Robotics labs keep asking us for a quadcopter with a tensegrity frame: stiff struts held apart by a net of tensioned cords, with no strut touching another. They study how to fly a frame that gives, and they crash a lot, so the net also has to guard the rotors and electronics. They order one at a time, each with its own marker layout. I expect about five a year.

It should stay under 600 mm along each of the frame's own axes and under 1.2 kg ready to fly, with thrust of at least twice its weight and about three and a half minutes of hover per charge. The labs own three-cell packs: 11.1 V, 1,400 mAh, 115 g, 72 x 35 x 24 mm (some are 75 mm long), with an XT60 plug. It flies indoors, in the dry, over a hard floor. After a 1 m fall in any attitude the frame, electronics and pack must still be fit to fly; propellers may break. Every strut needs 12.7 mm motion-capture balls, because they want to see the struts move. A student must be able to change a cord or a propeller with hand tools, without taking the rest apart. The motors must stop from the radio, and also when the link is lost.

Keep parts and outside work under 1,500 euros each, with no tooling to pay off. We have a lathe, a small mill, a laser cutter, desktop printers, saws and a soldering bench. Sheet metal, castings, mouldings, powder printing, springs, composites, machining and circuit boards we can buy in, and hobby drive parts come from the usual dealers.

The designer's answer:

Two loads matter. In flight, four rotors lift about 1 kg. In a fall from 1 m, 1.08 kg arrives with 1.08 x 9.81 x 1 = 10.6 J at any corner. The fall shapes the frame, and hover time shapes the drive.

**Six struts, and where the rotors go**

Three struts would make the simplest tensegrity, but no two of them are parallel, and I want four parallel rotor axes. Six struts in three parallel pairs give me that: two rotors on each strut of one pair, electronics on a strut of the second pair. One rotor on each of four struts would let every thrust line wander on its own. Rotors at the strut ends would stand outside the net.

With 24 equal tendons the struts of a pair settle about half a strut length apart. I take 500 mm struts and a 252 mm gap. The end caps reach 13 mm past each tube, so the frame measures 526 mm along each axis. Could it be smaller? With 400 mm struts and rotors only 160 mm apart, a cord crosses the blade plane 77 mm from the rotor's axis and all but touches the 76 mm blade. At 500 mm, with the rotors 184 mm apart on their strut, the blades clear the nearest tendon by about 15 mm and each other by 32 mm.

The propeller is a six-inch three-blade. Hover needs 2.65 N a rotor, ideally 21 W on that disc. I allow 48 W, and 209 W in all with wiring and boards, which is 209 / 11.1 = 18.8 A. Three quarters of the pack, 1.05 Ah, would last only 3.35 minutes, so the pack is flown down to a fifth: 1.12 Ah lasts 3.6. A five-inch propeller needs a fifth more power and gives 3.0. The motor is a bought 2205 of 2,300 rpm/V, or 0.0042 N m/A: 0.08 N m at its rated 20 A, 0.11 at 27 A. The lower of its two ball bearings carries the 7 N of full thrust. That thrust, 158 mm from the strut's end, bends the tube with 1.1 N m, about 18 MPa at its pin holes.

The struts move against each other, so wires between them must hang slack. One central four-channel controller would send six phase wires to each motor strut. Four single 35 A controllers beside the motors need four supply wires a strut, plus signals. Each loom hangs in a loop and ends in plugs, of which the power plugs are tied to the cage.

**A net that gives, then stops**

Plain aramid cord barely stretches and would pass the blow straight on. Rubber cord loses its tension with time. I put a steel extension spring in the middle of each tendon: 1.5 mm wire, 34 coils, 4.4 N/mm, stretched from 70 to 84 mm for 62 N. Two tendons at each node run fairly steeply along the strut and two more across it; together they press it with 2.47 x 62, about 150 N.

One cord runs from node to node, hitched to both hooks, with 10 mm of slack inside the coils. After another 10 mm the cord takes over, so the spring stops just under 110 N, and it can't fall off when a tendon goes slack. Over those 10 mm a spring stores 0.84 J, so the fall would fill about half of the 24. I estimate a peak of 400 N in a tendon; the knots should hold 650.

The struts are 12 mm carbon tube with three bores. The plain ones have a 0.5 mm wall and buckle at about 1,060 N (pi² x 90,000 x 299 / 500²). The motor struts have 1 mm. The lower strut has 2 mm, because the battery bends it in a flat fall: I estimate 375 MPa at its pin holes, and the tube maker has yet to say what a drilled tube bears. A 2 mm wall everywhere would add 149 g and take the machine to 1.23 kg, over the limit.

**The node, made sixty times a year**

All twelve nodes are the same. Milling the end clamp takes several set-ups, and a mould can't pay at sixty a year. I have it sintered in PA12, which needs no tool and has no weak layers at the neck. Two keys in the socket enter a notch across the tube's end, and an M2.5 screw pinches the socket shut, so the tube needs no glue. Between the tube's end and the nylon lies a 1 mm steel disc, notched for the keys and bought in; a drop of glue keeps it in the socket while the tube is out. Without it a plain tube's thin edge would have about 12 mm² on the socket's floor, so 1,060 N would mean 89 MPa there, and PA12 bears only about 50. The disc spreads the load over at least 40 mm², which makes 26 MPa. The head has four open seats for stopper knots. A cord threaded through closed holes would have to be knotted in place under tension; here it comes ready tied and drops in. The PA12 cap shuts the knots in, takes the floor and comes off with one screw.

**Drives and the lower strut**

Each motor stands on a sintered plate over the tube, held by two stirrups. Two cross pins set its place and angle, so clamp friction need not. The clockwise rotors have left-hand threads, so drag tightens every propeller nut.

On the lower strut, four saddles on two cross pins carry the cage above and the battery below. The cage stacks power board, deck and autopilot between two arches. It and the battery shoe are sintered, for their walls and arches. The saddles and the deck are plain blocks and plates, so we print them in PETG ourselves. The polycarbonate tray and guard are milled, because a laser chars them, and the foam pads are laser-cut.

When this strut lands end-on, the pack brings 0.115 x 9.81 x 1 = 1.1 J. Foam buffers of 8 mm should stop it in about 5.5 mm with 450 N at most. They stand 77 mm apart, which takes the 75 mm packs.

In a 1 m fall the bare pack would pass the other struts by only about 1 mm, and a pierced cell can burn. So a guard of 1.5 mm polycarbonate lies under the pack, inside the same strap. It is 46 mm wide and the tray 48, so a strut that comes from the side meets their edges and stays 5 mm off the pack. Firm foam, 50 mm wide, faces the guard, because it will touch those struts.

The power board has a 40 A fuse for each motor strut. The autopilot holds the total to the XT60's 60 A. Thrust goes with power to the two-thirds, so that leaves 10.6 x (666 / 209)^(2/3) = 23 N. The stop works by radio, since nobody should reach into the net.

**Putting it together**

Each strut is fitted out on the bench and laid in a jig. The tendons are stretched with a hook and dropped into their seats, then the caps go on and the looms are plugged in. Propellers enter through the open faces, and the battery comes last, with its guard under it and the strap round both. To change a tendon, take off two caps and unhook it.

**Against the brief**

- Size under 600 mm: met, 526 mm along each axis.
- No strut touching another: met at rest, with 252 / 2 - 12 = 114 mm between the nearest tubes.
- Mass under 1.2 kg: met by addition, about 1.08 kg with wires. My own budget was 900 g, and I have overrun it.
- Thrust twice the weight: 23 / 10.6 = 2.2 by calculation; to be tested.
- Hover of about three and a half minutes: 3.6 calculated, with the pack flown down to a fifth and almost nothing in hand; to be tested. Every 10 g that the changes below add takes off about 3 seconds.
- The labs' packs: met, up to 76 mm long.
- 1 m fall: not yet met; to be tested. By my estimate the battery stays off the floor. Its guard may touch the floor and will touch the other struts; the test must show that the struts survive it. A plain strut hit end-on can pass its buckling load for an instant; how far it then bows must be calculated before the test. The seats of the flatter cords' knots take some 65 MPa where PA12 bears only about 50, so they may dent. Each such knot needs a steel washer wider than itself, and the head has no room for one yet: a 5 mm washer, leaning with its cord, would leave 0.5 mm of nylon outside its upper edge. How far these seats must move inward, and what the nylon beside their slits then bears, has to be worked out. If a plain strut breaks in the test, all three need the 1 mm wall, 39 g more.
- Markers: met, 22 in all, at least three on every strut. Two at one end of the lower strut would hardly show its direction or its roll, so a third sits at the other end. Three in line would hardly show a motor strut's roll either, so where there are only three, one sits 120 degrees round the tube from its neighbour. Their adhesive feet let each order have its own layout.
- Cord and propeller changes with hand tools: met for the propeller, which one 8 mm nut frees. A cord needs two cap screws and a hook, but with one out the whole net goes slack. Whether a student can stretch the new one in without our jig has to be tried; if not, a jig must go with the machine.
- Radio and lost-link stop: provided for; to be tested.
- 1,500 euros: not costed; parts and outside work have to be priced before release. Hobby drive parts, fittings without tooling, and one clamp, cap and tendon used throughout serve it.

Other points stay open. In a 1 m fall the blades meet a tendon or the floor in about one attitude of four. Propellers may break, but the test must also show whether a turning blade cuts a cord; if it does, the cords there, which are bare, need tough sleeves. The frame rests on three caps with its rotors leaning atan(124 / 250) = 26 degrees, so it would set off sideways from the floor. We therefore supply a level stand with it: a plywood base with two rings for the uprights' lower caps and two posts, 122 mm higher, for the caps of the lower strut. The autopilot has still to be set not to start while the rotors lean more than 10 degrees. Nothing cuts off a flat pack except the autopilot's landing and a hand on the plug. Drained cells can burn when recharged, so the power board needs a switch that disconnects a low pack after landing. Its circuit has to be worked out: it must carry 60 A and never open in the air.

The model that follows has neither the washers nor this switch nor the stand yet, and it can't be released without all three.

design.py (build123d, millimetres) builds the pieces and their assembly, and ends with product, the parts list, where each made piece names the folder of its shop programs. Its other words: bodies: what moves as one, the first standing still; joins: how the copies of a body hold; joints: a tree, each at 0 in the pose drawn; springs: their two ends; cables: drawn only; order: each copy with the way it comes from, and how far; show: about six seconds of the product at work; yearly: how many are made in a year; spec: the ratings, loads, sizes and flows of such a product; drives: what moves each axis; balances: it walks, flies, swims or balances. Part 1 of 2:

FILE: design.py
"""Tensegrity quadcopter: six carbon struts float in a net of 24 sprung tendons; two struts carry the rotors, a third the electronics."""
import math

from build123d import *


# ---- Frame. Its own axes: X along the motor struts, Y along the cross struts, Z along the uprights.
STRUT_L = 500
STRUT_GAP = 252  # between the two struts of a pair
TUBE_D = 12
TUBE_BORE, LOWER_BORE, PLAIN_BORE = 10, 8, 11  # of the motor struts, of the lower strut, which the battery bends in a fall, and of the three plain ones
NOTCH_W, NOTCH_H = 3, 4.5  # across each end of a tube; it clocks the end clamp
PIN_D, PIN_HOLE = 2.5, 2.6  # cross pins place and clock the motor plates and the saddles
HALF, OFFSET, TUBE_R = STRUT_L / 2, STRUT_GAP / 2, TUBE_D / 2

# ---- Metric screws
M3_HOLE, M3_NUT_AF, M3_NUT_H = 3.4, 5.5, 2.4
PINCH_D, PINCH_HOLE, PINCH_NUT_AF, PINCH_NUT_H = 2.5, 2.8, 5, 2  # M2.5
INSERT_D, INSERT_L, INSERT_WAY = 4, 4, 3.2
M3_TRAP, PINCH_TRAP = 5.8, 5.2  # across the flats of a nut's pocket
LEAD_IN, EDGE_BREAK = 0.5, 0.3

# ---- Node: end clamp and cap. The origin is the tube's end, +z leads off the tube, +x out of the frame.
CAP_R = 15
CAP_POLE, CAP_RIM = 13, -7
CAP_WALL, CAP_MOUTH = 1.6, 23.5  # of its skirt
CAP_PILOT, CAP_PLAY = 2.2, 0.15  # it sits on the head's rim and flat, so deep and with this gap a side
CAP_SEAT = 9.2  # under the screw's head
CAP_HOLE = 6.5
SLOT_W, SLOT_TOP, SLOT_EDGE = 2.4, 2.4, 0.5
HEAD_D, HEAD_H, HEAD_FLAT = 22.8, 7, 8.5  # the end clamp's head, inside the cap
NECK_D, NECK_END = 16, -6
COLLAR_D, COLLAR_TOP, COLLAR_END = 20, -9, -20
SOCKET_D = 12.3  # slides on the tube until the pinch screw narrows the slit
RELIEF_D, RELIEF_Z, RELIEF_L = 15, -11, 6  # the socket grips at its two ends
KEY_W, KEY_H, KEY_FROM = 2.9, 4, 4  # two keys on the socket's floor, for the tube's notch
DISC_T = 1  # steel between the tube's end and the socket's floor, so that a thin edge doesn't dent the nylon
SLIT_W, SLIT_TOP = 2, -3
EAR_T, EAR_X, EAR_Z, EAR_SINK = 3.5, -13, -14.8, 1.8
EAR_REACH, EAR_TIP, EAR_CORNER = 17, 6.6, 1.2
PINCH_SINK_D = 4.9
SEAT_R, SEAT_Z = 7.6, 4.6  # four open seats in the head take the cords' stopper knots
GATE_W, GATE_FROM, GATE_EDGE = 1.5, 8.2, 0.8  # the slit by which a cord drops into its seat and leaves it
STEEP, FLAT = 44, 115  # bearings of the cords that run nearly along the tube, and of those that run nearly across it

# ---- Tendon: one cord from node to node. It is hitched to both hooks of its spring, and runs slack through the coils between them.
# In a fall the slack runs out and the cord takes over, so a spring never carries more than 109 N (its hooks yield at 119) and cannot come off.
# From 1 m a tendon peaks at 400 N, and the battery stays off the floor and the other struts; its guard may touch the floor and will touch those struts.
# The blades seldom touch in falls up to 0.3 m; from 1 m they meet a tendon or the floor in about one attitude of four.
SPRING_D, SPRING_WIRE, SPRING_COILS = 8.5, 1.5, 34
SPRING_L = 84  # fitted, over the middles of the hooks' wire
SPRING_FREE = 70  # 4.4 N/mm: 62 N in each tendon, 150 N in each strut
HOOK_R = (SPRING_D - SPRING_WIRE) / 2
CORD_D = 1.2
CORD_SLACK, SLACK_TURNS = 10, 3.5
STOPPER_D = 4.2
EYE_BORE = 2  # the cord's hitch on the hook
SLEEVE_D, SLEEVE_FROM, SLEEVE_L = 2.4, 3, 20  # from the hook's tip
KNOT_D, KNOT_AT, TAIL_D, TAIL_L = 3, 26, 0.8, 5
BOOT_WALL, BOOT_NECK = 0.3, 7

# ---- Motor 2205, 2300 rpm/V. The origin is the middle of its mounting face.
BELL_D, MOTOR_H, STUD_D, STUD_L, SEAT_D = 27.9, 17.2, 5, 13, 11
BASE_D, BASE_H = BELL_D, 3
MOTOR_HOLES = [(8, 0), (-8, 0), (0, 9.5), (0, -9.5)]  # the 16 x 19 pattern of 22 mm motors
MOTOR_TURN = 45  # its leads leave between two holes
STATOR_D, STATOR_H, STATOR_Z, TEETH = 22, 5, 5.5, 12
POST_D, POST_H = 9.5, 14
BEARING_D, BEARING_H, SHAFT_D, SHAFT_TOP = 8, 3, 3, 24
BEARING_Z = (1.2, POST_H - BEARING_H)
RING_Z, RING_H, RING_WALL = 3.6, 8.4, 1
MAGNETS, MAGNET_W, MAGNET_H, AIR_GAP = 14, 4.2, 6, 0.25
CLIP_D, CLIP_BORE, CLIP_T = 5, 2.3, 0.5
LEADS_W, LEADS_Z = 6, 2.1

# ---- Propeller 6 x 4, three blades: radius, leading edge, trailing edge, blade angle, thickness
HUB_D, HUB_H = 13, 6.5
BLADE = [(4, 4.2, -3.2, 28, 2.2), (9, 6.2, -3.6, 27, 2), (17, 9.2, -4.6, 24, 1.8), (32, 11, -5.4, 21, 1.6),
         (50, 9.6, -4.6, 17, 1.3), (65, 6.8, -3.2, 14, 1), (73, 4.4, -2.4, 12, 0.8), (76, 2.6, -3, 12, 0.5)]
PROP_NUT_AF, PROP_NUT_H, PROP_NUT_FLANGE = 8, 6.2, 11

# ---- Motor strut. Heights are above the tube's axis.
MOTOR_X = 92
PLATE_Z, PLATE_T, PLATE_D, PLATE_HOLE = 7.2, 3.2, 28, 7  # the motor's screws go 2.8 into its base, which takes 3 at most
CLAMP_X, CLAMP_Y = 16.5, 9.7  # the four clamp screws, from the motor's axis
CLAMP_T, CLAMP_WALL, CLAMP_GAP = 7, 2.5, 0.4
CLAMP_WAIST, CLAMP_FOOT, CLAMP_TIP = -3, -9.5, 5  # its lugs taper from this height to that one
CRADLE_Z, WAIST_W = 3.2, 13
MOTOR_PIN_L, MOTOR_PIN_Z, PIN_ROOM, PIN_END = 16, -7, 2.7, 0.2  # each pin lies shut in between plate and stirrup
MOTOR_Z = PLATE_Z + PLATE_T
PAD_T = 1  # foam tape under the small boards
ESC_X, ESC_L, ESC_W, ESC_T, ESC_PARTS = 46, 28, 16, 1.2, 1.2
ESC_Z = TUBE_R + PAD_T
PAD_PITCH, WIRE_PITCH = 5, 2.2  # on a controller, and under a tie
CAN_D, CAN_L, CAN_X, CAN_TAPE_X, CAN_LEAN, CAN_DENT = 8, 11.5, 38, 35, 110, 0.3  # a capacitor for each controller, behind the tube
SENSOR_X, SENSOR_L, SENSOR_W, SENSOR_T, SENSOR_LEAN = -8, 20, 14, 1.2, 70
TIE_W, TIE_T, TIE_HEAD = 2.5, 1, (4.7, 5, 3.6)
LOOM_TIES_X, LOOM_W, LOOM_TOP = (-24, 10), 7, 9.4

# ---- Lower strut. The origin of the cage is the middle of its underside.
CAGE_Y = 14
CAGE_W, CAGE_L, CAGE_H, CAGE_FLOOR = 40, 60, 35, 3
RAIL_W, CORNER_W, CORNER_T, ARCH_T, GUSSET = 8, 4.5, 4, 3, 4
WINDOW_CORNER, ARCH_BEVEL, CAGE_EDGE = 3, 2, 1
BOSS_D, BOSS_H = 8, 3
PILOT_HOLES = 30.5  # the square of M3 holes that flight controllers have
STACK_W, STACK_L = 30, 43  # the standoffs stand beyond the autopilot's ends, where a driver reaches the deck's screws
SADDLE_W, SADDLE_T, SADDLE_H, SADDLE_GAP = 28, 8, 11, 1
SADDLE_X, SADDLE_Y, SADDLE_CORNER = 9.5, 26.5, 2
SADDLE_PIN_L = 20
NUT_SINK = 1.6
BOARD_W, BOARD_L, BOARD_T, BOARD_CORNER, BOARD_HOLE = 38, 51, 1.6, 3, 3.2
OUTLET_X, OUTLET_PITCH = 11, 14.5  # the pins of two sockets on each long edge
XT30_W, XT30_T, XT30_PITCH, XT30_BODY, XT30_NOSE, XT30_WALL = 10.2, 5.2, 5, 8, 6, 0.6  # XT30
XT30_PIN, XT30_LEG, XT30_LEG_HOLE, XT30_LEG_L, XT30_CLAW, XT30_CLAW_HOLE = 2, 1.8, 1.9, 2.6, (5, 5.5), 1  # XT30PW's land
XT30_PLUG_L, XT30_SLEEVE_D, XT30_SLEEVE_L = 9.5, 3.4, 4
XT30_GRIP = 0.01
INLET_PLUS, INLET_MINUS, INLET_HOLE = (6, 18.6), (5.4, 11.6), 3.2
STANDOFF_H, STANDOFF_STUD, STANDOFF_TAP = 10, 6, 6
DECK_T, DECK_CORNER = 2, 1  # as large as the board, it props the arches against a knock
LEDGE_W, LEDGE_T, LEDGE_FROM, LEDGE_TO, ANCHOR_X = OUTLET_PITCH + XT30_W, 2, 19.4, 26, 23.5  # a tie holds each loom's plugs on a ledge of the cage
FOAM_W, FOAM_L, FOAM_T, FOAM_CORNER = 22, 36, 4, 2
PILOT_W, PILOT_T = 36, 1.6
SOCKET_W, SOCKET_L, SOCKET_H, SOCKET_PITCH = 10.75, 4.05, 4.25, 12  # JST GH, six poles
PLUG_W, PLUG_L, PLUG_H, PLUG_IN = 8.75, 5.7, 3, 3.5
PLUG_GRIP = 0.04
BOARD_Z = CAGE_FLOOR + BOSS_H
DECK_Z = BOARD_Z + BOARD_T + STANDOFF_H
PILOT_Z = DECK_Z + DECK_T + FOAM_T
TRAY_W, TRAY_L, TRAY_T, TRAY_CORNER = 48, 130, 1.5, 2
TRAY_WINDOW = (26, 40)  # over the shoe
BATTERY_W, BATTERY_L, BATTERY_H, BATTERY_EDGE = 35, 72, 24, 3
LEADS_Y, LEADS_H = 29, 5  # where the battery's leads leave its sides
BATTERY_ROOM = 77  # between the buffers: packs up to 76 long drop in
BUFFER_W, BUFFER_H, BUFFER_T, BUFFER_CORNER = 34, 24, 8, 1  # firm foam takes the pack's 1.1 J in 5.5 mm, with 450 N at most
SHOE_ROOM, SHOE_T, SHOE_SIDE = 38, 1.6, 2
SHOE_FLANGE, SHOE_GAP, SHOE_BLEND = 18, 66, 15  # the sides tie the end walls together; they are lower over SHOE_GAP, for leads and fingers
STOP_T, STOP_H = 4, 34  # the end walls stand beyond pack, guard and strap, as skids
SHOE_WINDOW, SHOE_WINDOW_Y = (26, 11), 38.5
RIB_W, RIB_H, HEAD_SINK_D, HEAD_SEAT = 9, 4, 6.4, 2.2  # the saddle screws' heads lie sunk in two ribs
GRIP_W, GRIP_L, GRIP_T, GRIP_CORNER = 28, 42, 4, 3
STRAP_W, STRAP_T, STRAP_SLOT = 16, 1, 2.5
GUARD_W, GUARD_L, GUARD_T = 46, 76, 1.5  # under the pack and wider than it: a strut meets the edges of tray and guard first
GUARD_PAD_W, GUARD_PAD_T = 50, 3
XT60_W, XT60_T, XT60_L, XT60_PITCH, XT60_IN, XT60_WALL, XT60_CUP = 15.6, 8, 16, 7.2, 8, 0.8, 3  # XT60
XT60_PIN, XT60_CUP_D = 3.5, 4.2
XT60_AT = (22, 15, -11)  # its back, from the cage's origin
CUP_SLEEVE_L, CUP_SLEEVE_WALL = 6, 0.4
LUG_T, LUG_L, LUG_POST, LUG_HEEL, LUG_TIE = 3, 7.5, 5, 1.2, 4  # the plug lies against a lug of the cage and its heel, under a tie
RADIO_W, RADIO_L, RADIO_T = 11, 22, 3.5
RADIO_YS = (-58, 152)  # receiver, telemetry link
LEAD_TAPE_Y = 91

# ---- Markers and tape: strut, place along it, bearing round it
MARKER_D, MARKER_FOOT, MARKER_AT = 12.7, 6, 12.6
MARKERS = [("left", 139, 0), ("left", 60, 200), ("left", -92, -80), ("left", -151, 175),
           ("right", 181, -65), ("right", 12, 10), ("right", -100, 215), ("right", -132, 20),
           ("upper", 161, -35), ("upper", 7, -10), ("upper", -130, 80), ("upper", -191, -100),
           ("far", -211, 85), ("far", -190, -35), ("far", 216, 80),
           ("near", 217, 80), ("near", 178, -95), ("near", -183, 120), ("near", -196, 150),
           ("lower", -186, -20), ("lower", -198, 50), ("lower", 200, 170)]
TAPE_W, TAPE_T, LABEL_L, LABEL_ARC = 16, 0.2, 60, 200
YELLOW_TAPES = [("right", 58), ("right", -15), ("right", -68)]
WHITE_TAPES = [("near", 198), ("far", 198)]
LABELS = [("right", 138, -60), ("lower", -98, 140)]

# ---- Wiring. The two looms hang in slack loops from the motor struts to the cage.
BATTERY_WIRE, SUPPLY_WIRE, PHASE_WIRE, SIGNAL_WIRE, SENSOR_WIRE, AERIAL_WIRE = 3.2, 2, 1.6, 1.2, 1.2, 0.7  # 14, 18 and 20 AWG, twisted pair, four cores, coaxial
POWER_LEAD, CAN_LEAD = 1.8, 0.9  # six cores; a capacitor's sleeved leg
LOOMS = {"near": [(-7, -142, -10), (-4, -144, -30), (-6, -149, -55), (-14, -159, -82), (-23, -166, -99), (-28, -161, -113), (-30, -144, -118),
                  (-32, -118, -118), (-33, -87, -118), (-34, -54, -123), (-42, -28, -121), (-51, -10, -112)],
         "far": [(-9, 110, -8), (-20, 104, -24), (-25, 96, -44), (-16, 87, -65), (13, 74, -84), (49, 60, -96), (90, 50, -85), (112, 44, -79),
                 (123, 34, -97), (108, 23, -118), (86, 18, -116), (72, 17, -106), (58, 15, -100)]}
SHEATH_D = 6
SHEATHS = [("far", 0, 70, "black"), ("far", 172, 190, "blue"), ("near", 36, 56, "blue"), ("near", 146, 166, "blue")]  # sleeving and tape, from and to along a loom

PAINTS = {"black": "#1c1c1c", "red": "#c8322c", "blue": "#2c4a9a", "green": "#1f8a72", "yellow": "#d8b23a", "white": "#e8e8e4"}  # of wires and sleeves

ON = (Align.CENTER, Align.CENTER, Align.MIN)
UNDER = (Align.CENTER, Align.CENTER, Align.MAX)
CORD_SEATS = (STEEP, -STEEP, FLAT, -FLAT)


# ======== Where things are

TILT = math.degrees(math.atan2(HALF - OFFSET, HALF))  # it rests on three caps
FRAME = Pos(0, 0, HALF * math.cos(math.radians(TILT)) + CAP_R) * Rot(TILT, 0, 0)
X, Y, Z = Vector(1, 0, 0), Vector(0, 1, 0), Vector(0, 0, 1)
STRUT_AXES = {"near": (X, Y, -1), "far": (X, Y, 1), "lower": (Y, Z, -1), "upper": (Y, Z, 1), "left": (Z, X, -1), "right": (Z, X, 1)}
STRUTS = {name: Plane(across * side * OFFSET, across, along).location for name, (along, across, side) in STRUT_AXES.items()}
NODES = {name + end: Plane(across * side * OFFSET + along * way * HALF, across * side, along * way)
         for name, (along, across, side) in STRUT_AXES.items() for end, way in (("-", -1), ("+", 1))}


def spot(place, x=0, y=0, z=0):
    return (place * Pos(x, y, z)).position


def way_of(place, x=0, y=0, z=0):
    return spot(place, x, y, z) - place.position


def seat_toward(node, other, bearing):
    """The middle and the cross axis of the seat in this node's head that faces the other node."""
    here = NODES[node]
    side = math.copysign(1, (NODES[other].origin - here.origin).dot(here.y_dir))
    seat = here.location * Rot(0, 0, side * bearing) * Pos(SEAT_R, 0, SEAT_Z)
    return seat.position, way_of(seat, y=1)


# Each tendon: the node that it leaves steeply, the node that it meets flat, and at each of these ends the colours of its sleeve and its boot.
TENDONS = [
    ("near-", "upper-", "black", "black", "green", "green"), ("near-", "lower-", "black", None, "red", "black"),
    ("near+", "upper-", "blue", "black", "green", "black"), ("near+", "lower-", "blue", "black", "green", "black"),
    ("far-", "upper+", "red", "black", "black", "green"), ("far-", "lower+", "black", None, "yellow", None),
    ("far+", "upper+", "red", "green", "green", "green"), ("far+", "lower+", "yellow", None, "red", "green"),
    ("lower-", "left-", "green", "green", "black", "black"), ("lower-", "right-", "green", None, "blue", None),
    ("lower+", "left-", "red", None, "black", None), ("lower+", "right-", "black", None, "yellow", None),
    ("upper-", "left+", "yellow", "green", "blue", "green"), ("upper-", "right+", "yellow", None, "red", None),
    ("upper+", "left+", "yellow", None, "red", "red"), ("upper+", "right+", "green", None, "black", None),
    ("left-", "near-", "black", "black", "black", None), ("left-", "far-", "black", None, "blue", None),
    ("left+", "near-", "red", "black", "black", None), ("left+", "far-", "black", None, "black", None),
    ("right-", "near+", "yellow", None, "black", "black"), ("right-", "far+", "yellow", None, "yellow", None),
    ("right+", "near+", "red", None, "blue", None), ("right+", "far+", "blue", None, "red", None)]


def tendon(steep_node, flat_node):
    """Places of a tendon's spring and of the tips of its two hooks (z toward the node), and the length from a hook to its node's seat."""
    (start, start_across), (end, end_across) = seat_toward(steep_node, flat_node, STEEP), seat_toward(flat_node, steep_node, FLAT)
    run, cord = (end - start).normalized(), ((end - start).length - SPRING_L) / 2
    start_across, end_across = ((way - run * way.dot(run)).normalized() for way in (start_across, end_across * math.copysign(1, end_across.dot(start_across))))
    across = start_across + end_across
    return Plane(start + run * cord, across, run).location, [Plane(start + run * cord, across, -run).location, Plane(end - run * cord, across, run).location], cord


NET = [tendon(*row[:2]) for row in TENDONS]
SPRINGS = [row[0] for row in NET]
HOOKS = [place for row in NET for place in row[1]]
CORD_L = NET[0][2]  # all tendons are alike
SLEEVE_COLOURS = [colour for row in TENDONS for colour in row[2::2]]
BOOT_COLOURS = [colour for row in TENDONS for colour in row[3::2]]

# Each rotor: strut, end of it, sense seen from above, bearing of a blade, colour of the motor. On a mount +x points to the strut's middle.
ROTORS = {"near right": ("near", 1, 1, 108, "purple"), "near left": ("near", -1, -1, 71, "purple"),
          "far left": ("far", -1, 1, 40, "purple"), "far right": ("far", 1, -1, 43, "red")}
BEAMS = {name: Pos(STRUTS[name].position) for name in ("near", "far")}
MOUNTS = [BEAMS[strut] * Pos(end * MOTOR_X, 0, 0) * Rot(0, 0, 90 + 90 * end) for strut, end, *_ in ROTORS.values()]
MOTORS = [mount * Pos(0, 0, MOTOR_Z) * Rot(0, 0, -MOTOR_TURN) for mount in MOUNTS]
PROPS = [Pos(spot(motor, z=MOTOR_H)) * Rot(0, 0, row[3]) for motor, row in zip(MOTORS, ROTORS.values())]
ESCS = [mount * Pos(MOTOR_X - ESC_X, 0, 0) for mount in MOUNTS]
SENSORS = [beam * Pos(SENSOR_X, 0, 0) * Rot(-SENSOR_LEAN, 0, 0) for beam in BEAMS.values()]
CAN_TAPES = [BEAMS[strut] * Pos(end * CAN_TAPE_X, 0, 0) * Rot(-CAN_LEAN, 0, 0) for strut, end, *_ in ROTORS.values()]
CANS = [tape * Pos(end * (CAN_X - CAN_TAPE_X), 0, ESC_Z + CAN_D / 2 - CAN_DENT) * Rot(0, -90 * end, 0) for tape, (_, end, *_) in zip(CAN_TAPES, ROTORS.values())]  # z points to its legs
CLAMP_SCREWS = [(x, y) for x in (-CLAMP_X, CLAMP_X) for y in (-CLAMP_Y, CLAMP_Y)]

KEEL = Pos(0, CAGE_Y, -OFFSET)  # on the lower strut's axis
CAGE = KEEL * Pos(0, 0, SADDLE_H)
TRAY = KEEL * Pos(0, 0, -SADDLE_H - TRAY_T)
SHOE = TRAY * Rot(180, 0, 0)  # z points down, away from the tray
BATTERY = TRAY * Pos(0, 0, -SHOE_T - GRIP_T - BATTERY_H)
BUFFERS = [SHOE * Pos(0, end * (BATTERY_ROOM / 2 + BUFFER_T), SHOE_T + GRIP_T + BATTERY_H / 2) * Rot(90 * end, 0, 0) for end in (-1, 1)]  # z points to the battery
OUTLETS_ON_BOARD = [Pos(side * OUTLET_X, row * OUTLET_PITCH / 2) * Rot(0, 0, 90 - 90 * side) for side in (-1, 1) for row in (-1, 1)]  # +x leads off the board; plus is at -y
OUTLETS = [CAGE * Pos(0, 0, BOARD_Z + BOARD_T) * place for place in OUTLETS_ON_BOARD]
ANCHORS = [CAGE * Pos(side * ANCHOR_X, 0, BOARD_Z + BOARD_T + (XT30_T - LEDGE_T) / 2) for side in (-1, 1)]
XT60 = CAGE * Pos(XT60_AT) * Rot(0, 90, 0)  # z points out of its mouth, x down
CUPS = {colour: [XT60 * Pos(pole * XT60_PITCH / 2, 0, 0) * Rot(180, 0, 0), XT60 * Pos(pole * XT60_PITCH / 2, 0, 2 * XT60_L - XT60_IN)]  # of both halves; z leads along the wire
        for pole, colour in ((1, "red"), (-1, "black"))}
RADIOS = [Pos(0, y, -OFFSET) * Rot(0, 0, math.copysign(90, -y)) for y in RADIO_YS]  # +x points to the cage
SADDLE_SCREWS = [(x, y) for y in (-SADDLE_Y, SADDLE_Y) for x in (-SADDLE_X, SADDLE_X)]
STACK_HOLES = [(x * STACK_W / 2, y * STACK_L / 2) for y in (-1, 1) for x in (-1, 1)]
PORTS = {name: CAGE * Rot(0, 0, bearing) * Pos(PILOT_W / 2, row * SOCKET_PITCH / 2, PILOT_Z + PILOT_T + SOCKET_H / 2)  # a socket's mouth, +x out of it
         for name, bearing, row in (("near motors", 180, 1), ("near sensor", 180, -1), ("far motors", 0, -1), ("far sensor", 0, 1),
                                    ("power", 270, -1), ("receiver", 270, 1), ("telemetry", 90, 1))}
LOOM_PATHS = {name: Edge.make_spline([Vector(p) for p in points]) for name, points in LOOMS.items()}


def loom_sections(name):
    """A plane across the loom at each of its points, carried along without twist."""
    path, planes, across = LOOM_PATHS[name], [], X
    for point in LOOMS[name]:
        along = path.tangent_at(Vector(point))
        across = (across - along * across.dot(along)).normalized()
        planes.append(Plane(point, across, along).location)
    return planes


LOOM_SECTIONS = {name: loom_sections(name) for name in LOOMS}


# ======== Frame pieces

def make_strut(bore=PLAIN_BORE, pins=(), pins_turn=0):
    """Along Z, with a notch across each end and a cross hole at each of these places."""
    with BuildPart() as tube:
        with BuildSketch():
            Circle(TUBE_R)
            Circle(bore / 2, mode=Mode.SUBTRACT)
        extrude(amount=HALF, both=True)
        chamfer(tube.edges().filter_by(GeomType.CIRCLE).group_by(SortBy.RADIUS)[-1], (TUBE_D - bore) / 10)
        with Locations((0, 0, -HALF), (0, 0, HALF)):
            Box(NOTCH_W, 2 * TUBE_D, 2 * NOTCH_H, mode=Mode.SUBTRACT)
        for along in pins:
            with Locations(Pos(0, 0, along) * Rot(0, 0, pins_turn) * Rot(0, 90, 0)):
                Hole(PIN_HOLE / 2, TUBE_D)
    return tube.part


def make_motor_strut():
    return make_strut(TUBE_BORE, [end * MOTOR_X + x for end in (-1, 1) for x in (-CLAMP_X, CLAMP_X)], 90)


def make_lower_strut():
    return make_strut(LOWER_BORE, [CAGE_Y - SADDLE_Y, CAGE_Y + SADDLE_Y])


def make_end_clamp():
    """A slit socket, keyed to the tube. Its floor takes the strut's thrust through a steel disc, and its head carries four tendons and the cap."""
    with BuildPart() as clamp:
        with BuildSketch() as head:
            Circle(HEAD_D / 2)
            with Locations((-HEAD_FLAT, 0)):
                Rectangle(HEAD_D, HEAD_D, align=(Align.MAX, Align.CENTER), mode=Mode.SUBTRACT)
            with Locations(*[Rot(0, 0, bearing) * Pos(GATE_FROM, 0) for bearing in CORD_SEATS]):
                Rectangle(HEAD_D, GATE_W, align=(Align.MIN, Align.CENTER), mode=Mode.SUBTRACT)
            fillet([corner for corner in head.vertices() if math.hypot(corner.X, corner.Y) > HEAD_D / 2 - 0.1], GATE_EDGE)
        extrude(amount=HEAD_H)
        chamfer(clamp.edges().group_by(Axis.Z)[-1], EDGE_BREAK)
        with BuildSketch(Plane.XZ):
            Polygon((0, 0), (NECK_D / 2, 0), (NECK_D / 2, NECK_END), (COLLAR_D / 2, COLLAR_TOP), (COLLAR_D / 2, COLLAR_END + LEAD_IN),
                    (COLLAR_D / 2 - LEAD_IN, COLLAR_END), (0, COLLAR_END), align=None)
        revolve()
        with BuildSketch(Plane.XZ) as ears:
            foot, top = (COLLAR_END, 2 * EAR_Z - COLLAR_END)
            Polygon((-TUBE_R, foot), (-TUBE_R, top), (-COLLAR_D / 2, top), (-EAR_REACH, EAR_Z + EAR_TIP / 2), (-EAR_REACH, EAR_Z - EAR_TIP / 2), (-COLLAR_D / 2, foot), align=None)
            fillet(ears.vertices().group_by(Axis.X)[0], EAR_CORNER)
        extrude(amount=SLIT_W / 2 + EAR_T, both=True)
        with BuildSketch(Plane.XZ):  # socket with its lead-in and its relief
            bore, step = SOCKET_D / 2, (RELIEF_D - SOCKET_D) / 2
            Polygon((0, DISC_T), (0, COLLAR_END), (bore + LEAD_IN, COLLAR_END), (bore, COLLAR_END + LEAD_IN), (bore, RELIEF_Z - RELIEF_L / 2 - step / 2), (RELIEF_D / 2, RELIEF_Z - RELIEF_L / 2),
                    (RELIEF_D / 2, RELIEF_Z + RELIEF_L / 2), (bore, RELIEF_Z + RELIEF_L / 2 + step), (bore, DISC_T), align=None)
        revolve(mode=Mode.SUBTRACT)
        for way in (-1, 1):  # keys
            with BuildSketch(Plane.XZ.offset(way * KEY_FROM)) as key:
                with Locations((0, DISC_T)):
                    Rectangle(KEY_W, KEY_H + DISC_T, align=(Align.CENTER, Align.MAX))
                chamfer(key.vertices().group_by(Axis.Y)[0], LEAD_IN)
            extrude(amount=way * (bore + LEAD_IN - KEY_FROM))
        with Locations((-CAP_R, 0, SLIT_TOP)):
            Box(2 * CAP_R, SLIT_W, -COLLAR_END, align=UNDER, mode=Mode.SUBTRACT)
        with Locations(Pos(EAR_X, SLIT_W / 2 + EAR_T, EAR_Z) * Rot(-90, 0, 0)):
            CounterBoreHole(PINCH_HOLE / 2, PINCH_SINK_D / 2, EAR_SINK)
        with BuildSketch(Plane.XZ.offset(SLIT_W / 2 + EAR_T)):  # pocket for the nut
            with Locations((EAR_X, EAR_Z)):
                RegularPolygon(PINCH_TRAP / 2, 6, major_radius=False, rotation=30)
        extrude(amount=-EAR_SINK, mode=Mode.SUBTRACT)
        with Locations((0, 0, HEAD_H)):  # seat of the cap screw's insert
            CounterBoreHole(M3_HOLE / 2, INSERT_D / 2, INSERT_L + 1)
            CounterSinkHole(M3_HOLE / 2, INSERT_D / 2 + EDGE_BREAK, counter_sink_angle=90)
        with Locations(*[Rot(0, 0, bearing) * Pos(SEAT_R, 0, SEAT_Z) * Rot(0, 0, 180) for bearing in CORD_SEATS]):  # seats of the knots, open above
            Sphere(STOPPER_D / 2, arc_size2=0, align=None, mode=Mode.SUBTRACT)
            Cylinder(STOPPER_D / 2, HEAD_H, align=ON, mode=Mode.SUBTRACT)
    return clamp.part


def make_end_disc():
    """It lies between the tube's end and the end clamp's floor, notched for the keys. The origin is the tube's end."""
    with BuildPart() as disc:
        with BuildSketch():
            Circle(TUBE_R)
            with Locations((0, -TUBE_R), (0, TUBE_R)):
                Rectangle(NOTCH_W, 2 * (TUBE_R - KEY_FROM) + 0.4, mode=Mode.SUBTRACT)
        extrude(amount=DISC_T)
    return disc.part


def make_cap():
    """The bumper. It slips over the cords by four slots and shuts their knots in; the head's flat keeps the slots in line with the cords."""
    inner, pilot, step = CAP_R - CAP_WALL, HEAD_D / 2 + CAP_PLAY, HEAD_H - CAP_PILOT
    with BuildPart() as cap:
        with BuildSketch(Plane.XZ):
            Circle(CAP_R)
            with Locations((0, CAP_RIM)):
                Rectangle(CAP_R, CAP_POLE - CAP_RIM, align=Align.MIN, mode=Mode.INTERSECT)
        revolve()
        with BuildSketch(Plane.XZ):
            high, low = (math.sqrt(inner ** 2 - (step - 1) ** 2), step - 1), (CAP_MOUTH / 2, -math.sqrt(inner ** 2 - CAP_MOUTH ** 2 / 4))
            with BuildLine():
                Polyline(high, (pilot, step), (pilot, HEAD_H), (0, HEAD_H), (0, CAP_RIM), (CAP_MOUTH / 2 + EDGE_BREAK, CAP_RIM), low)
                ThreePointArc(low, (inner, 0), high)
            make_face()
        revolve(mode=Mode.SUBTRACT)
        with BuildSketch(Plane.XY.offset(step)):  # the flat
            Circle(pilot + LEAD_IN)
            with Locations((-HEAD_FLAT - CAP_PLAY, 0)):
                Rectangle(CAP_R, 2 * CAP_R, align=(Align.MAX, Align.CENTER), mode=Mode.INTERSECT)
        extrude(amount=CAP_PILOT)
        with Locations((0, 0, CAP_POLE)):
            CounterBoreHole(M3_HOLE / 2, CAP_HOLE / 2, CAP_POLE - CAP_SEAT)
        for bearing in CORD_SEATS:
            with BuildSketch(Plane.YZ.rotated((0, 0, bearing))):
                with Locations((0, CAP_RIM)):
                    SlotCenterPoint((0, 0), (0, SLOT_TOP - CAP_RIM), SLOT_W)
            extrude(amount=CAP_R + 1, mode=Mode.SUBTRACT)
        dome = cap.faces().filter_by(GeomType.SPHERE).sort_by(SortBy.AREA)[-1]
        fillet([edge for edge in dome.edges() if CAP_RIM + 0.1 < edge.center().Z < step and abs(edge.center().Y) > 1], SLOT_EDGE)  # where the cords rub
    return cap.part


def make_spring():
    with BuildPart() as spring:
        with BuildSketch(Plane.XY.offset(2 * HOOK_R - SPRING_WIRE / 2)):
            Circle(SPRING_D / 2)
            Circle(SPRING_D / 2 - SPRING_WIRE, mode=Mode.SUBTRACT)
        extrude(amount=SPRING_L - 4 * HOOK_R + SPRING_WIRE)
        for centre, way in ((HOOK_R, 1), (SPRING_L - HOOK_R, -1)):
            with BuildSketch(Plane.XY.offset(centre)):
                with Locations((HOOK_R, 0)):
                    Circle(SPRING_WIRE / 2)
            revolve(axis=Axis((0, 0, centre), (0, way, 0)), revolution_arc=240)
            heel, coil = Vector(-HOOK_R / 2, 0, centre + way * HOOK_R * math.sin(math.radians(60))), Vector(HOOK_R, 0, centre + way * HOOK_R)
            with Locations(Plane(heel, z_dir=coil - heel)):
                Cylinder(0.45 * SPRING_WIRE, (coil - heel).length, align=ON)
            with Locations(heel):
                Sphere(0.55 * SPRING_WIRE)
        with Locations((0, 0, SPRING_L / 2)):  # the hooks' backs end at the fitted length
            Box(2 * SPRING_D, 2 * SPRING_D, SPRING_L + 0.3, mode=Mode.INTERSECT)
    return spring.part


def make_cord():
    """Aramid cord as tied, along Z like its spring: at each end a stopper knot, a hitch on the hook and the frayed tie-off of its seizing; between the hitches, the slack."""
    eye, strand = (EYE_BORE + CORD_D) / 2, 0.48 * CORD_D
    eye_at, coiled = (EYE_BORE - SPRING_WIRE) / 2, SPRING_L - 4 * HOOK_R
    radius = math.sqrt((coiled + CORD_SLACK) ** 2 - coiled ** 2) / (2 * math.pi * SLACK_TURNS)
    with BuildPart() as cord:
        with BuildLine():
            slack = Helix(coiled / SLACK_TURNS, coiled, radius, (0, 0, 2 * HOOK_R)).rotate(Axis.Z, 90)
        with BuildSketch(Plane(slack @ 0, z_dir=slack % 0)):
            Circle(strand)
        sweep(path=slack, is_frenet=True)
        for end in (Location(), Pos(0, 0, SPRING_L) * Rot(180, 0, 0)):  # +z leads into the spring
            hitch, turn = spot(end, 0, eye, eye_at), spot(end, 0, radius, 2 * HOOK_R)
            with Locations(turn):
                Sphere(0.55 * CORD_D)
            with Locations(Plane(hitch, z_dir=turn - hitch)):
                Cylinder(0.45 * CORD_D, (turn - hitch).length, align=ON)
            with Locations(end * Pos(0, 0, eye_at) * Rot(0, 90, 0)):
                Torus(eye, CORD_D / 2)
            with Locations(end * Pos(0, 0, -CORD_L)):
                Cylinder(strand, CORD_L + eye_at - eye, align=ON)
                Sphere(STOPPER_D / 2)
            with Locations(end * Pos(0, 0, -KNOT_AT)):
                Sphere(KNOT_D / 2)
                with Locations(Rot(110, 0, 0), Rot(0, -65, 0), Rot(-80, 30, 0)):
                    Cylinder(TAIL_D / 2, TAIL_L, align=ON)
    return cord.part


def make_sleeve():
    """Shrink sleeve over the seizing of the cord's hitch. The origin is the hook's tip."""
    with BuildPart() as sleeve:
        with BuildSketch(Plane.XY.offset(SLEEVE_FROM)):
            Circle(SLEEVE_D / 2)
            Circle(0.48 * CORD_D, mode=Mode.SUBTRACT)
        extrude(amount=SLEEVE_L)
    return sleeve.part


def make_boot():
    """Shrink tube over a hook. The origin is the hook's tip."""
    neck, bulb = SLEEVE_D / 2, SPRING_D / 2 + 0.1
    inside = [(bulb - 0.4, -1.7 * HOOK_R), (bulb, -HOOK_R), (bulb - 0.7, -1), (2.2, 1.6), (neck, SLEEVE_FROM + 1), (neck, BOOT_NECK)]
    with BuildPart() as boot:
        with BuildSketch(Plane.XZ):
            Polygon(*inside, *[(r + BOOT_WALL, z) for r, z in reversed(inside)], align=None)
        revolve()
    return boot.part


def make_marker():
    """Reflective ball on its adhesive foot. The origin is on the tube's axis."""
    with BuildPart() as marker:
        with Locations(Rot(0, 90, 0)):
            Cylinder(MARKER_FOOT / 2, MARKER_AT, align=ON)
        Cylinder(TUBE_R, MARKER_D, mode=Mode.SUBTRACT)
        with Locations((MARKER_AT, 0, 0)):
            Sphere(MARKER_D / 2)
    return marker.part


def make_tape():
    with BuildPart() as tape:
        with BuildSketch():
            Circle(TUBE_R + TAPE_T)
            Circle(TUBE_R, mode=Mode.SUBTRACT)
        extrude(amount=TAPE_W / 2, both=True)
    return tape.part


def make_label():
    with BuildPart() as label:
        with BuildSketch(Plane.XZ.rotated((0, 0, -LABEL_ARC / 2))):
            with Locations((TUBE_R + TAPE_T / 2, 0)):
                Rectangle(TAPE_T, LABEL_L)
        revolve(revolution_arc=LABEL_ARC)
    return label.part


def make_wrap(across, low, high, width, thickness, head=None):
    """A band along X round the tube and round what lies on it, which is so wide across from low to high. With a head it is a cable tie."""
    touch = math.atan2(low, across / 2) - math.acos(TUBE_R / math.hypot(low, across / 2))
    side = [(TUBE_R * math.cos(touch), TUBE_R * math.sin(touch)), (across / 2, low), (across / 2, high)]
    with BuildSketch() as room:
        with BuildLine():
            Polyline(*side, *[(-y, z) for y, z in reversed(side)])
            ThreePointArc((-side[0][0], side[0][1]), (0, -TUBE_R), side[0])
        make_face()
    with BuildPart() as band:
        with BuildSketch(Plane.YZ):
            offset(room.sketch, thickness)
            add(room.sketch, mode=Mode.SUBTRACT)
        extrude(amount=width / 2, both=True)
        if head:
            with Locations((0, 0, -TUBE_R - thickness / 2)):
                Box(*head, align=UNDER)
    return band.part


def make_box_tie(across, high):
    """A cable tie along X round a bundle of that section, with its head underneath."""
    with BuildSketch() as room:
        Rectangle(across, high)
    with BuildPart() as tie:
        with BuildSketch(Plane.YZ):
            offset(room.sketch, TIE_T)
            add(room.sketch, mode=Mode.SUBTRACT)
        extrude(amount=TIE_W / 2, both=True)
        with Locations((0, 0, -high / 2 - TIE_T / 2)):
            Box(*TIE_HEAD, align=UNDER)
    return tie.part


# ======== Rotor drive

def make_motor_plate():
    """The origin is on the tube's axis. Two deep cradles sit on the tube's flanks and on its cross pins, and carry the clamp screws."""
    with BuildPart() as plate:
        with BuildSketch(Plane.XY.offset(PLATE_Z)) as outline:
            Circle(PLATE_D / 2)
            for corner in CLAMP_SCREWS[:2]:
                SlotCenterPoint((0, 0), corner, CLAMP_T)
            with GridLocations(2 * CLAMP_X, 0, 2, 1):
                SlotCenterToCenter(2 * CLAMP_Y, CLAMP_T, rotation=90)
            Rectangle(2 * CLAMP_X, WAIST_W)
        extrude(amount=PLATE_T)
        with BuildSketch(Plane.XY.offset(CRADLE_Z)):
            with GridLocations(2 * CLAMP_X, 0, 2, 1):
                SlotCenterToCenter(2 * CLAMP_Y, CLAMP_T, rotation=90)
        extrude(amount=PLATE_Z - CRADLE_Z)
        Cylinder(TUBE_R, 4 * CLAMP_X, rotation=(0, 90, 0), mode=Mode.SUBTRACT)
        with Locations(*CLAMP_SCREWS):
            Hole(M3_HOLE / 2)
        with Locations(Rot(0, 0, -MOTOR_TURN)):
            with Locations(*MOTOR_HOLES):
                Hole(M3_HOLE / 2)
        Hole(PLATE_HOLE / 2)  # room for the shaft's end
        with GridLocations(2 * CLAMP_X, 0, 2, 1):
            Cylinder(PIN_ROOM / 2, MOTOR_PIN_Z + MOTOR_PIN_L + PIN_END, align=ON, mode=Mode.SUBTRACT)
    return plate.part


def make_motor_clamp():
    """A stirrup under the tube. Its screws bend it round the tube until its inserts meet the plate's cradle, which sets the squeeze."""
    top = CRADLE_Z - CLAMP_GAP
    with BuildPart() as stirrup:
        with BuildSketch(Plane.XY.offset(CLAMP_WAIST)):
            SlotCenterToCenter(2 * CLAMP_Y, CLAMP_T, rotation=90)
        extrude(amount=top - CLAMP_WAIST)
        with Locations((0, -CLAMP_Y, CLAMP_FOOT), (0, CLAMP_Y, CLAMP_FOOT)):
            Cone(CLAMP_TIP / 2, CLAMP_T / 2, CLAMP_WAIST - CLAMP_FOOT, align=ON)
        with BuildSketch(Plane.YZ):
            Circle(TUBE_R + CLAMP_WALL)
            Rectangle(4 * TUBE_D, TUBE_D, align=(Align.CENTER, Align.MIN), mode=Mode.SUBTRACT)
        extrude(amount=CLAMP_T / 2, both=True)
        with BuildSketch(Plane.YZ):
            Circle(TUBE_R)
            Polygon((TUBE_R, 0), (TUBE_R + LEAD_IN / 2, top), (-TUBE_R - LEAD_IN / 2, top), (-TUBE_R, 0), align=None)
        extrude(amount=CLAMP_T, both=True, mode=Mode.SUBTRACT)
        with Locations((0, -CLAMP_Y, top), (0, CLAMP_Y, top)):  # seats of the inserts
            CounterBoreHole(INSERT_WAY / 2, INSERT_D / 2, INSERT_L + 1)
        Cylinder(PIN_ROOM / 2, PIN_END - MOTOR_PIN_Z, align=UNDER, mode=Mode.SUBTRACT)
    return stirrup.part


def make_motor_base():
    with BuildPart() as base:
        Cylinder(BASE_D / 2, BASE_H, align=ON)
        chamfer(base.edges().filter_by(GeomType.CIRCLE).sort_by(Axis.Z)[0], 1)
        Cylinder(POST_D / 2, POST_H, align=ON)  # carries stator and bearings
        with PolarLocations(9, 3, MOTOR_TURN + 90, 270):
            Hole(2.6)
        with Locations(Rot(0, 0, MOTOR_TURN) * Pos(POST_D / 2 + 1.5, 0, LEADS_Z - 1)):  # way out for the leads
            Box(BASE_D, LEADS_W + 0.2, BASE_H, align=(Align.MIN, Align.CENTER, Align.MIN), mode=Mode.SUBTRACT)
        with Locations(*MOTOR_HOLES):
            Hole(1.5)
        Hole(BEARING_D / 2 - 0.7)
        Cylinder(BEARING_D / 2, BEARING_Z[0] + BEARING_H, align=ON, mode=Mode.SUBTRACT)
        with Locations((0, 0, BEARING_Z[1])):
            Cylinder(BEARING_D / 2, BEARING_H, align=ON, mode=Mode.SUBTRACT)
        with Locations(Pos(0, 0, POST_H), Rot(180, 0, 0)):
            CounterSinkHole(SHAFT_D / 2, BEARING_D / 2 + EDGE_BREAK, BEARING_H, 90)
    return base.part


def make_motor_stator():
    with BuildPart() as stack:
        with BuildSketch(Plane.XY.offset(STATOR_Z)):
            Circle(STATOR_D / 2)
            Circle(STATOR_D / 2 - 0.8, mode=Mode.SUBTRACT)
            with PolarLocations(STATOR_D / 2, TEETH, 180 / TEETH):
                Rectangle(3, 1.2, mode=Mode.SUBTRACT)
            with PolarLocations(8, TEETH):
                Rectangle(5, 1.4)
            Circle(POST_D / 2 + 1.2)
            Circle(POST_D / 2, mode=Mode.SUBTRACT)
        extrude(amount=STATOR_H)
    return stack.part


def make_motor_windings():
    with BuildPart() as coils:
        for k in range(TEETH):
            with BuildSketch(Plane(Rot(0, 0, 360 / TEETH * k) * Pos(6.4, 0, STATOR_Z + STATOR_H / 2) * Rot(0, 90, 0))):
                RectangleRounded(STATOR_H + 3, 3.2, 1.2)
                Rectangle(STATOR_H, 1.4, mode=Mode.SUBTRACT)
            extrude(amount=3.5)
        with BuildSketch(Plane.XY.offset(BASE_H + 0.1)):  # the wires from coil to coil
            Circle(6.6)
            Circle(POST_D / 2 + 0.4, mode=Mode.SUBTRACT)
        extrude(amount=1.6)
        with Locations(Rot(0, 0, MOTOR_TURN) * Pos(POST_D / 2 + 1.6, 0, LEADS_Z + 0.1)):  # the three leads in their sleeve
            Box(BASE_D / 2 - POST_D / 2 - 2.6, LEADS_W, 2.2, align=(Align.MIN, Align.CENTER, Align.CENTER))
    return coils.part


def make_motor_bearing():
    with BuildPart() as bearing:
        Cylinder(BEARING_D / 2, BEARING_H, align=ON)
        Hole(SHAFT_D / 2)
        for z in (0, BEARING_H):
            with BuildSketch(Plane.XY.offset(z)):
                Circle(BEARING_D / 2 - 0.7)
                Circle(SHAFT_D / 2 + 0.7, mode=Mode.SUBTRACT)
            extrude(amount=0.2, both=True, mode=Mode.SUBTRACT)
    return bearing.part


def make_motor_magnet_ring():
    face, back = STATOR_D / 2 + AIR_GAP, BELL_D / 2 - RING_WALL
    with BuildPart() as ring:
        with BuildSketch(Plane.XY.offset(RING_Z)):
            Circle(BELL_D / 2)
            Circle(back, mode=Mode.SUBTRACT)
        extrude(amount=RING_H)
        with Locations((0, 0, STATOR_Z + STATOR_H / 2)):
            with PolarLocations(face, MAGNETS):
                Box(back - face + 0.3, MAGNET_W, MAGNET_H, align=(Align.MIN, Align.CENTER, Align.CENTER))
    return ring.part


def make_motor_bell():
    rim, r, tip = RING_Z + RING_H, BELL_D / 2, MOTOR_H + STUD_L
    with BuildPart() as bell:
        with BuildSketch(Plane.XZ):
            Polygon((r - RING_WALL, rim), (r, rim), (r, rim + 1.2), (r - 4, MOTOR_H - 1.2), (SEAT_D / 2, MOTOR_H - 0.6), (SEAT_D / 2, MOTOR_H), (STUD_D / 2, MOTOR_H),
                    (STUD_D / 2, tip - LEAD_IN), (STUD_D / 2 - LEAD_IN, tip), (0, tip), (0, SHAFT_TOP), (SHAFT_D / 2, SHAFT_TOP),
                    (SHAFT_D / 2, POST_H), (SHAFT_D / 2 + 0.6, POST_H), (SHAFT_D / 2 + 0.6, POST_H + 0.7), (r - 4.5, POST_H + 0.7), (r - RING_WALL, rim + 0.5), align=None)
        revolve()
        with BuildSketch(Plane.XY.offset(rim)):  # air windows
            with PolarLocations(r - 3.8, 6):
                RectangleRounded(4.8, 6.6, 2)
        extrude(amount=MOTOR_H, mode=Mode.SUBTRACT)
    return bell.part


def make_motor_shaft():
    groove = BEARING_Z[0] - CLIP_T
    with BuildPart() as shaft:
        with BuildSketch(Plane.XZ):
            Polygon((0, 0.1), (SHAFT_D / 2, 0.1), (SHAFT_D / 2, groove), (CLIP_BORE / 2, groove), (CLIP_BORE / 2, BEARING_Z[0]), (SHAFT_D / 2, BEARING_Z[0]),
                    (SHAFT_D / 2, SHAFT_TOP), (0, SHAFT_TOP), align=None)
        revolve()
    return shaft.part


def make_motor_clip():
    with BuildPart() as clip:
        with BuildSketch(Plane.XY.offset(BEARING_Z[0] - CLIP_T)):
            Circle(CLIP_D / 2)
            Circle(CLIP_BORE / 2, mode=Mode.SUBTRACT)
            Rectangle(CLIP_D, 0.8 * CLIP_BORE, align=(Align.MIN, Align.CENTER), mode=Mode.SUBTRACT)
        extrude(amount=CLIP_T)
    return clip.part


def make_propeller(sense=1):
    """sense 1 lifts when it turns anticlockwise, seen from above."""
    with BuildPart() as blade:
        for radius, lead, trail, angle, thickness in BLADE:
            rise = (lead - trail) / 2 * math.tan(math.radians(angle))
            nose, tail = Vector(lead, HUB_H / 2 - 0.3 + rise), Vector(trail, HUB_H / 2 - 0.3 - rise)
            up = (nose - tail).normalized().rotate(Axis.Z, 90) * thickness
            with BuildSketch(Plane.YZ.offset(radius)):
                with BuildLine():
                    Spline(*[nose + (tail - nose) * along + up * high for along, high in ((0, 0), (0.08, 0.55), (0.35, 1.1), (0.7, 0.8), (1, 0))])
                    ThreePointArc(tail, (nose + tail) / 2 + up * 0.12, nose)
                make_face()
        loft()
    with BuildPart() as propeller:
        Cylinder(HUB_D / 2, HUB_H, align=ON)
        with PolarLocations(0, 3):
            add(blade.part)
        Hole(STUD_D / 2 + 0.03)
        if sense < 0:
            mirror(about=Plane.XZ, mode=Mode.REPLACE)
    return propeller.part


def make_propeller_nut():
    with BuildPart() as nut:
        with BuildSketch():
            RegularPolygon(PROP_NUT_AF / 2, 6, major_radius=False)
        extrude(amount=PROP_NUT_H - 1.7)
        Cylinder(PROP_NUT_AF / 2 - 0.1, PROP_NUT_H, align=ON)  # holds the nylon ring
        fillet(nut.edges().group_by(Axis.Z)[-1], 0.8)
        Cylinder(PROP_NUT_FLANGE / 2, 1, align=ON)
        Hole(STUD_D / 2)
    return nut.part


def make_foam_tape():
    """Along X on top of the tube, which presses into it."""
    with BuildPart() as pad:
        with Locations((0, 0, TUBE_R + PAD_T)):
            Box(SENSOR_L - 2, TUBE_D / 2, 2 * PAD_T, align=UNDER)
        Cylinder(TUBE_R, SENSOR_L, rotation=(0, 90, 0), mode=Mode.SUBTRACT)
    return pad.part


def make_speed_controller():
    """The origin is on the tube's axis. The phases leave at -x, supply and signal come in at +x."""
    with BuildPart() as esc:
        with BuildSketch(Plane.XY.offset(ESC_Z)):
            RectangleRounded(ESC_L, ESC_W, 1)
        extrude(amount=ESC_T)
        with Locations((-3.5, 0, ESC_Z + ESC_T)):  # six transistors
            with GridLocations(6.6, PAD_PITCH, 2, 3):
                Box(5.8, 4.2, ESC_PARTS, align=ON)
        with Locations((6.5, 0, ESC_Z + ESC_T)):  # capacitors
            with GridLocations(0, 2.3, 1, 6):
                Box(3.2, 1.6, ESC_PARTS, align=ON)
        with Locations((0, 0, ESC_Z + ESC_T)):  # soldered pads
            with GridLocations(ESC_L - 3, PAD_PITCH, 2, 3):
                Box(3, 3, ESC_PARTS, align=ON)
    return esc.part


def make_capacitor():
    with BuildPart() as can:
        Cylinder(CAN_D / 2, CAN_L)
        fillet(can.edges().filter_by(GeomType.CIRCLE), LEAD_IN)
    return can.part

def make_strut_sensor():
    with BuildPart() as sensor:
        with BuildSketch(Plane.XY.offset(ESC_Z)):
            RectangleRounded(SENSOR_L, SENSOR_W, 1.5)
        extrude(amount=SENSOR_T)
        with Locations((-3, 1, ESC_Z + SENSOR_T)):  # nine-axis chip, regulator
            Box(3, 3, 1, align=ON)
            with Locations((7, 3)):
                Box(3, 1.6, 1, align=ON)
        with Locations((0, 2 - SENSOR_W / 2, ESC_Z + SENSOR_T)):  # terminals of its lead
            Box(8, 4, 2, align=ON)
    return sensor.part


# ======== Lower strut

def make_saddle():
    """Half a clamp along Y. The origin is on the tube's axis."""
    with BuildPart() as saddle:
        with BuildSketch(Plane.XY.offset(SADDLE_GAP / 2)):
            RectangleRounded(SADDLE_W, SADDLE_T, SADDLE_CORNER)
        extrude(amount=SADDLE_H - SADDLE_GAP / 2)
        Cylinder(TUBE_R, SADDLE_W, rotation=(90, 0, 0), mode=Mode.SUBTRACT)
        chamfer(saddle.edges().group_by(Axis.Z)[0].filter_by(Axis.Y).filter_by_position(Axis.X, -TUBE_R, TUBE_R), LEAD_IN)
        with GridLocations(2 * SADDLE_X, 0, 2, 1):
            Hole(M3_HOLE / 2)
        Hole(PIN_ROOM / 2)
    return saddle.part


def make_cage():
    """An open floor with an arch at each end, which guards the autopilot."""
    inner, roof = CAGE_W / 2 - CORNER_W, CAGE_H - ARCH_T
    with BuildPart() as cage:
        with BuildSketch():
            Rectangle(CAGE_W, CAGE_L)
            RectangleRounded(CAGE_W - 2 * RAIL_W, CAGE_L - 2 * RAIL_W, WINDOW_CORNER, mode=Mode.SUBTRACT)
        extrude(amount=CAGE_FLOOR)
        for face in (CAGE_L / 2 - CORNER_T, -CAGE_L / 2):
            with BuildSketch(Plane.XZ.offset(face)) as arch:
                Rectangle(CAGE_W, CAGE_H, align=(Align.CENTER, Align.MIN))
                chamfer(arch.vertices().group_by(Axis.Y)[-1], ARCH_BEVEL)
                Polygon((inner, 0), (inner, roof - GUSSET), (inner - GUSSET, roof), (GUSSET - inner, roof), (-inner, roof - GUSSET), (-inner, 0), align=None, mode=Mode.SUBTRACT)
            extrude(amount=CORNER_T)
        fillet(cage.edges().filter_by(Axis.Z).filter_by(lambda e: abs(e.center().X) > CAGE_W / 2 - 0.1 and abs(e.center().Y) > CAGE_L / 2 - 0.1), CAGE_EDGE)
        with Locations(*STACK_HOLES):
            Cylinder(BOSS_D / 2, BOARD_Z, align=ON)
        for side in (-1, 1):  # ledges under the looms' plugs
            top = BOARD_Z + BOARD_T
            with BuildSketch(Plane.XZ):
                Polygon(*[(side * x, z) for x, z in ((LEDGE_FROM, 0), (LEDGE_FROM + LEDGE_T, 0), (LEDGE_FROM + LEDGE_T, top - LEDGE_T), (LEDGE_TO, top - LEDGE_T),
                                                     (LEDGE_TO, top), (LEDGE_FROM, top))[::side]], align=None)
            extrude(amount=LEDGE_W / 2, both=True)
        back, face, foot = XT60_AT[0], XT60_AT[1] + XT60_T / 2, XT60_AT[2] - XT60_W / 2
        with Locations((back, face + LUG_T, foot)):  # the supply plug's post and lug
            Box(LUG_POST, LUG_T + LUG_HEEL, CAGE_FLOOR - foot, align=(Align.MAX, Align.MAX, Align.MIN))
            Box(LUG_L, LUG_T, XT60_W, align=(Align.MIN, Align.MAX, Align.MIN))
        with Locations(*[(x, y, BOARD_Z) for x, y in STACK_HOLES]):  # seats of the standoffs' inserts
            CounterBoreHole(M3_HOLE / 2, INSERT_D / 2, INSERT_L + 1, BOARD_Z)
        with Locations(*SADDLE_SCREWS):
            Cylinder(M3_HOLE / 2, BOARD_Z, align=ON, mode=Mode.SUBTRACT)
        with BuildSketch(Plane.XY.offset(CAGE_FLOOR)):  # pockets for the saddles' nuts
            with Locations(*SADDLE_SCREWS):
                RegularPolygon(M3_TRAP / 2, 6, major_radius=False)
        extrude(amount=-NUT_SINK, mode=Mode.SUBTRACT)
    return cage.part


def make_power_board():
    with BuildPart() as board:
        with BuildSketch():
            RectangleRounded(BOARD_W, BOARD_L, BOARD_CORNER)
        extrude(amount=BOARD_T)
        with Locations(*STACK_HOLES):
            Hole(BOARD_HOLE / 2)
        with Locations(*OUTLETS_ON_BOARD):
            with GridLocations(0, XT30_PITCH, 1, 2):
                Hole(XT30_LEG_HOLE / 2)
            with Locations(XT30_CLAW, (XT30_CLAW[0], -XT30_CLAW[1])):
                Hole(XT30_CLAW_HOLE / 2)
        with Locations(INLET_PLUS, INLET_MINUS):
            Hole(INLET_HOLE / 2)
    return board.part


def make_deck():
    with BuildPart() as deck:
        with BuildSketch():
            RectangleRounded(BOARD_W, BOARD_L, DECK_CORNER)
        extrude(amount=DECK_T)
        with Locations(*STACK_HOLES):
            Hole(M3_HOLE / 2)
    return deck.part


def xt30_outline(less=0):
    """Across X, lying on z = 0. Two bevelled corners key it."""
    with BuildSketch(Plane.YZ) as outline:
        with Locations((0, XT30_T / 2)):
            Rectangle(XT30_W - 2 * less, XT30_T - 2 * less)
        chamfer(outline.vertices().group_by(Axis.X)[-1], 1.4 - 0.6 * less)
    return outline.sketch


def make_loom_socket():
    """XT30PW with sockets. The origin is on the board, between its legs; its nose points to +x."""
    with BuildPart() as socket:
        extrude(Pos(XT30_LEG, 0, 0) * xt30_outline(), XT30_BODY - XT30_LEG, (1, 0, 0))
        extrude(Pos(XT30_BODY, 0, 0) * xt30_outline(XT30_WALL), XT30_NOSE, (1, 0, 0))
        with GridLocations(0, XT30_PITCH, 1, 2):
            with Locations((0, 0, -XT30_LEG_L)):
                Cylinder(XT30_LEG / 2, XT30_LEG_L + XT30_T / 2, align=ON)
            with Locations((0, 0, XT30_T / 2)):
                Box(2 * XT30_LEG, XT30_PIN, XT30_PIN)
            with Locations(Pos(XT30_BODY, 0, XT30_T / 2) * Rot(0, 90, 0)):
                Cylinder(XT30_PIN / 2, XT30_NOSE, align=ON, mode=Mode.SUBTRACT)
    return socket.part


def make_loom_plug():
    """XT30U with pins, and shrink sleeves over its solder cups. The origin is its socket's."""
    with BuildPart() as plug:
        extrude(Pos(XT30_BODY, 0, 0) * xt30_outline(), XT30_PLUG_L, (1, 0, 0))
        extrude(Pos(XT30_BODY, 0, 0) * xt30_outline(XT30_WALL), XT30_NOSE, (1, 0, 0), mode=Mode.SUBTRACT)
        with GridLocations(0, XT30_PITCH, 1, 2):
            with Locations(Pos(XT30_BODY + XT30_PLUG_L, 0, XT30_T / 2) * Rot(0, 90, 0)):
                Cylinder((XT30_PIN + XT30_GRIP) / 2, XT30_PLUG_L - 1, align=UNDER)
                Cylinder(XT30_SLEEVE_D / 2, XT30_SLEEVE_L, align=ON)
    return plug.part


def make_damping_pad():
    with BuildPart() as pad:
        with BuildSketch():
            RectangleRounded(FOAM_W, FOAM_L, FOAM_CORNER)
        extrude(amount=FOAM_T)
    return pad.part


def make_autopilot():
    with BuildPart() as pilot:
        with BuildSketch():
            RectangleRounded(PILOT_W, PILOT_W, BOARD_CORNER)
        extrude(amount=PILOT_T)
        with GridLocations(PILOT_HOLES, PILOT_HOLES, 2, 2):
            Hole(BOARD_HOLE / 2)
        with Locations((0, 0, PILOT_T)):  # processor, inertial sensors, compass and barometer
            Box(14, 14, 1.4, align=ON)
            with GridLocations(20, 6, 2, 2):
                Box(3, 3, 1, align=ON)
    return pilot.part


def make_signal_socket():
    """JST GH. The origin is its mouth, which faces +x."""
    with BuildPart() as socket:
        Box(SOCKET_L, SOCKET_W, SOCKET_H, align=(Align.MAX, Align.CENTER, Align.CENTER))
        Box(PLUG_IN, PLUG_W - PLUG_GRIP, PLUG_H, align=(Align.MAX, Align.CENTER, Align.CENTER), mode=Mode.SUBTRACT)
        with Locations((0, 0, SOCKET_H / 2)):  # keyway
            Box(PLUG_IN, 2, SOCKET_H - PLUG_H, align=(Align.MAX, Align.CENTER, Align.CENTER), mode=Mode.SUBTRACT)
    return socket.part


def make_signal_plug():
    with BuildPart() as plug:
        with Locations((PLUG_L / 2 - PLUG_IN, 0, 0)):
            Box(PLUG_L, PLUG_W, PLUG_H)
            Box(PLUG_L, 1.8, SOCKET_H / 2, align=ON)  # key
    return plug.part


def make_battery_tray():
    with BuildPart() as tray:
        with BuildSketch():
            RectangleRounded(TRAY_W, TRAY_L, TRAY_CORNER)
            RectangleRounded(*TRAY_WINDOW, TRAY_CORNER, mode=Mode.SUBTRACT)
            with GridLocations(BATTERY_W + STRAP_SLOT, 0, 2, 1):
                SlotCenterToCenter(STRAP_W, STRAP_SLOT, rotation=90, mode=Mode.SUBTRACT)
            with Locations(*SADDLE_SCREWS):
                Circle(M3_HOLE / 2, mode=Mode.SUBTRACT)
        extrude(amount=TRAY_T)
    return tray.part
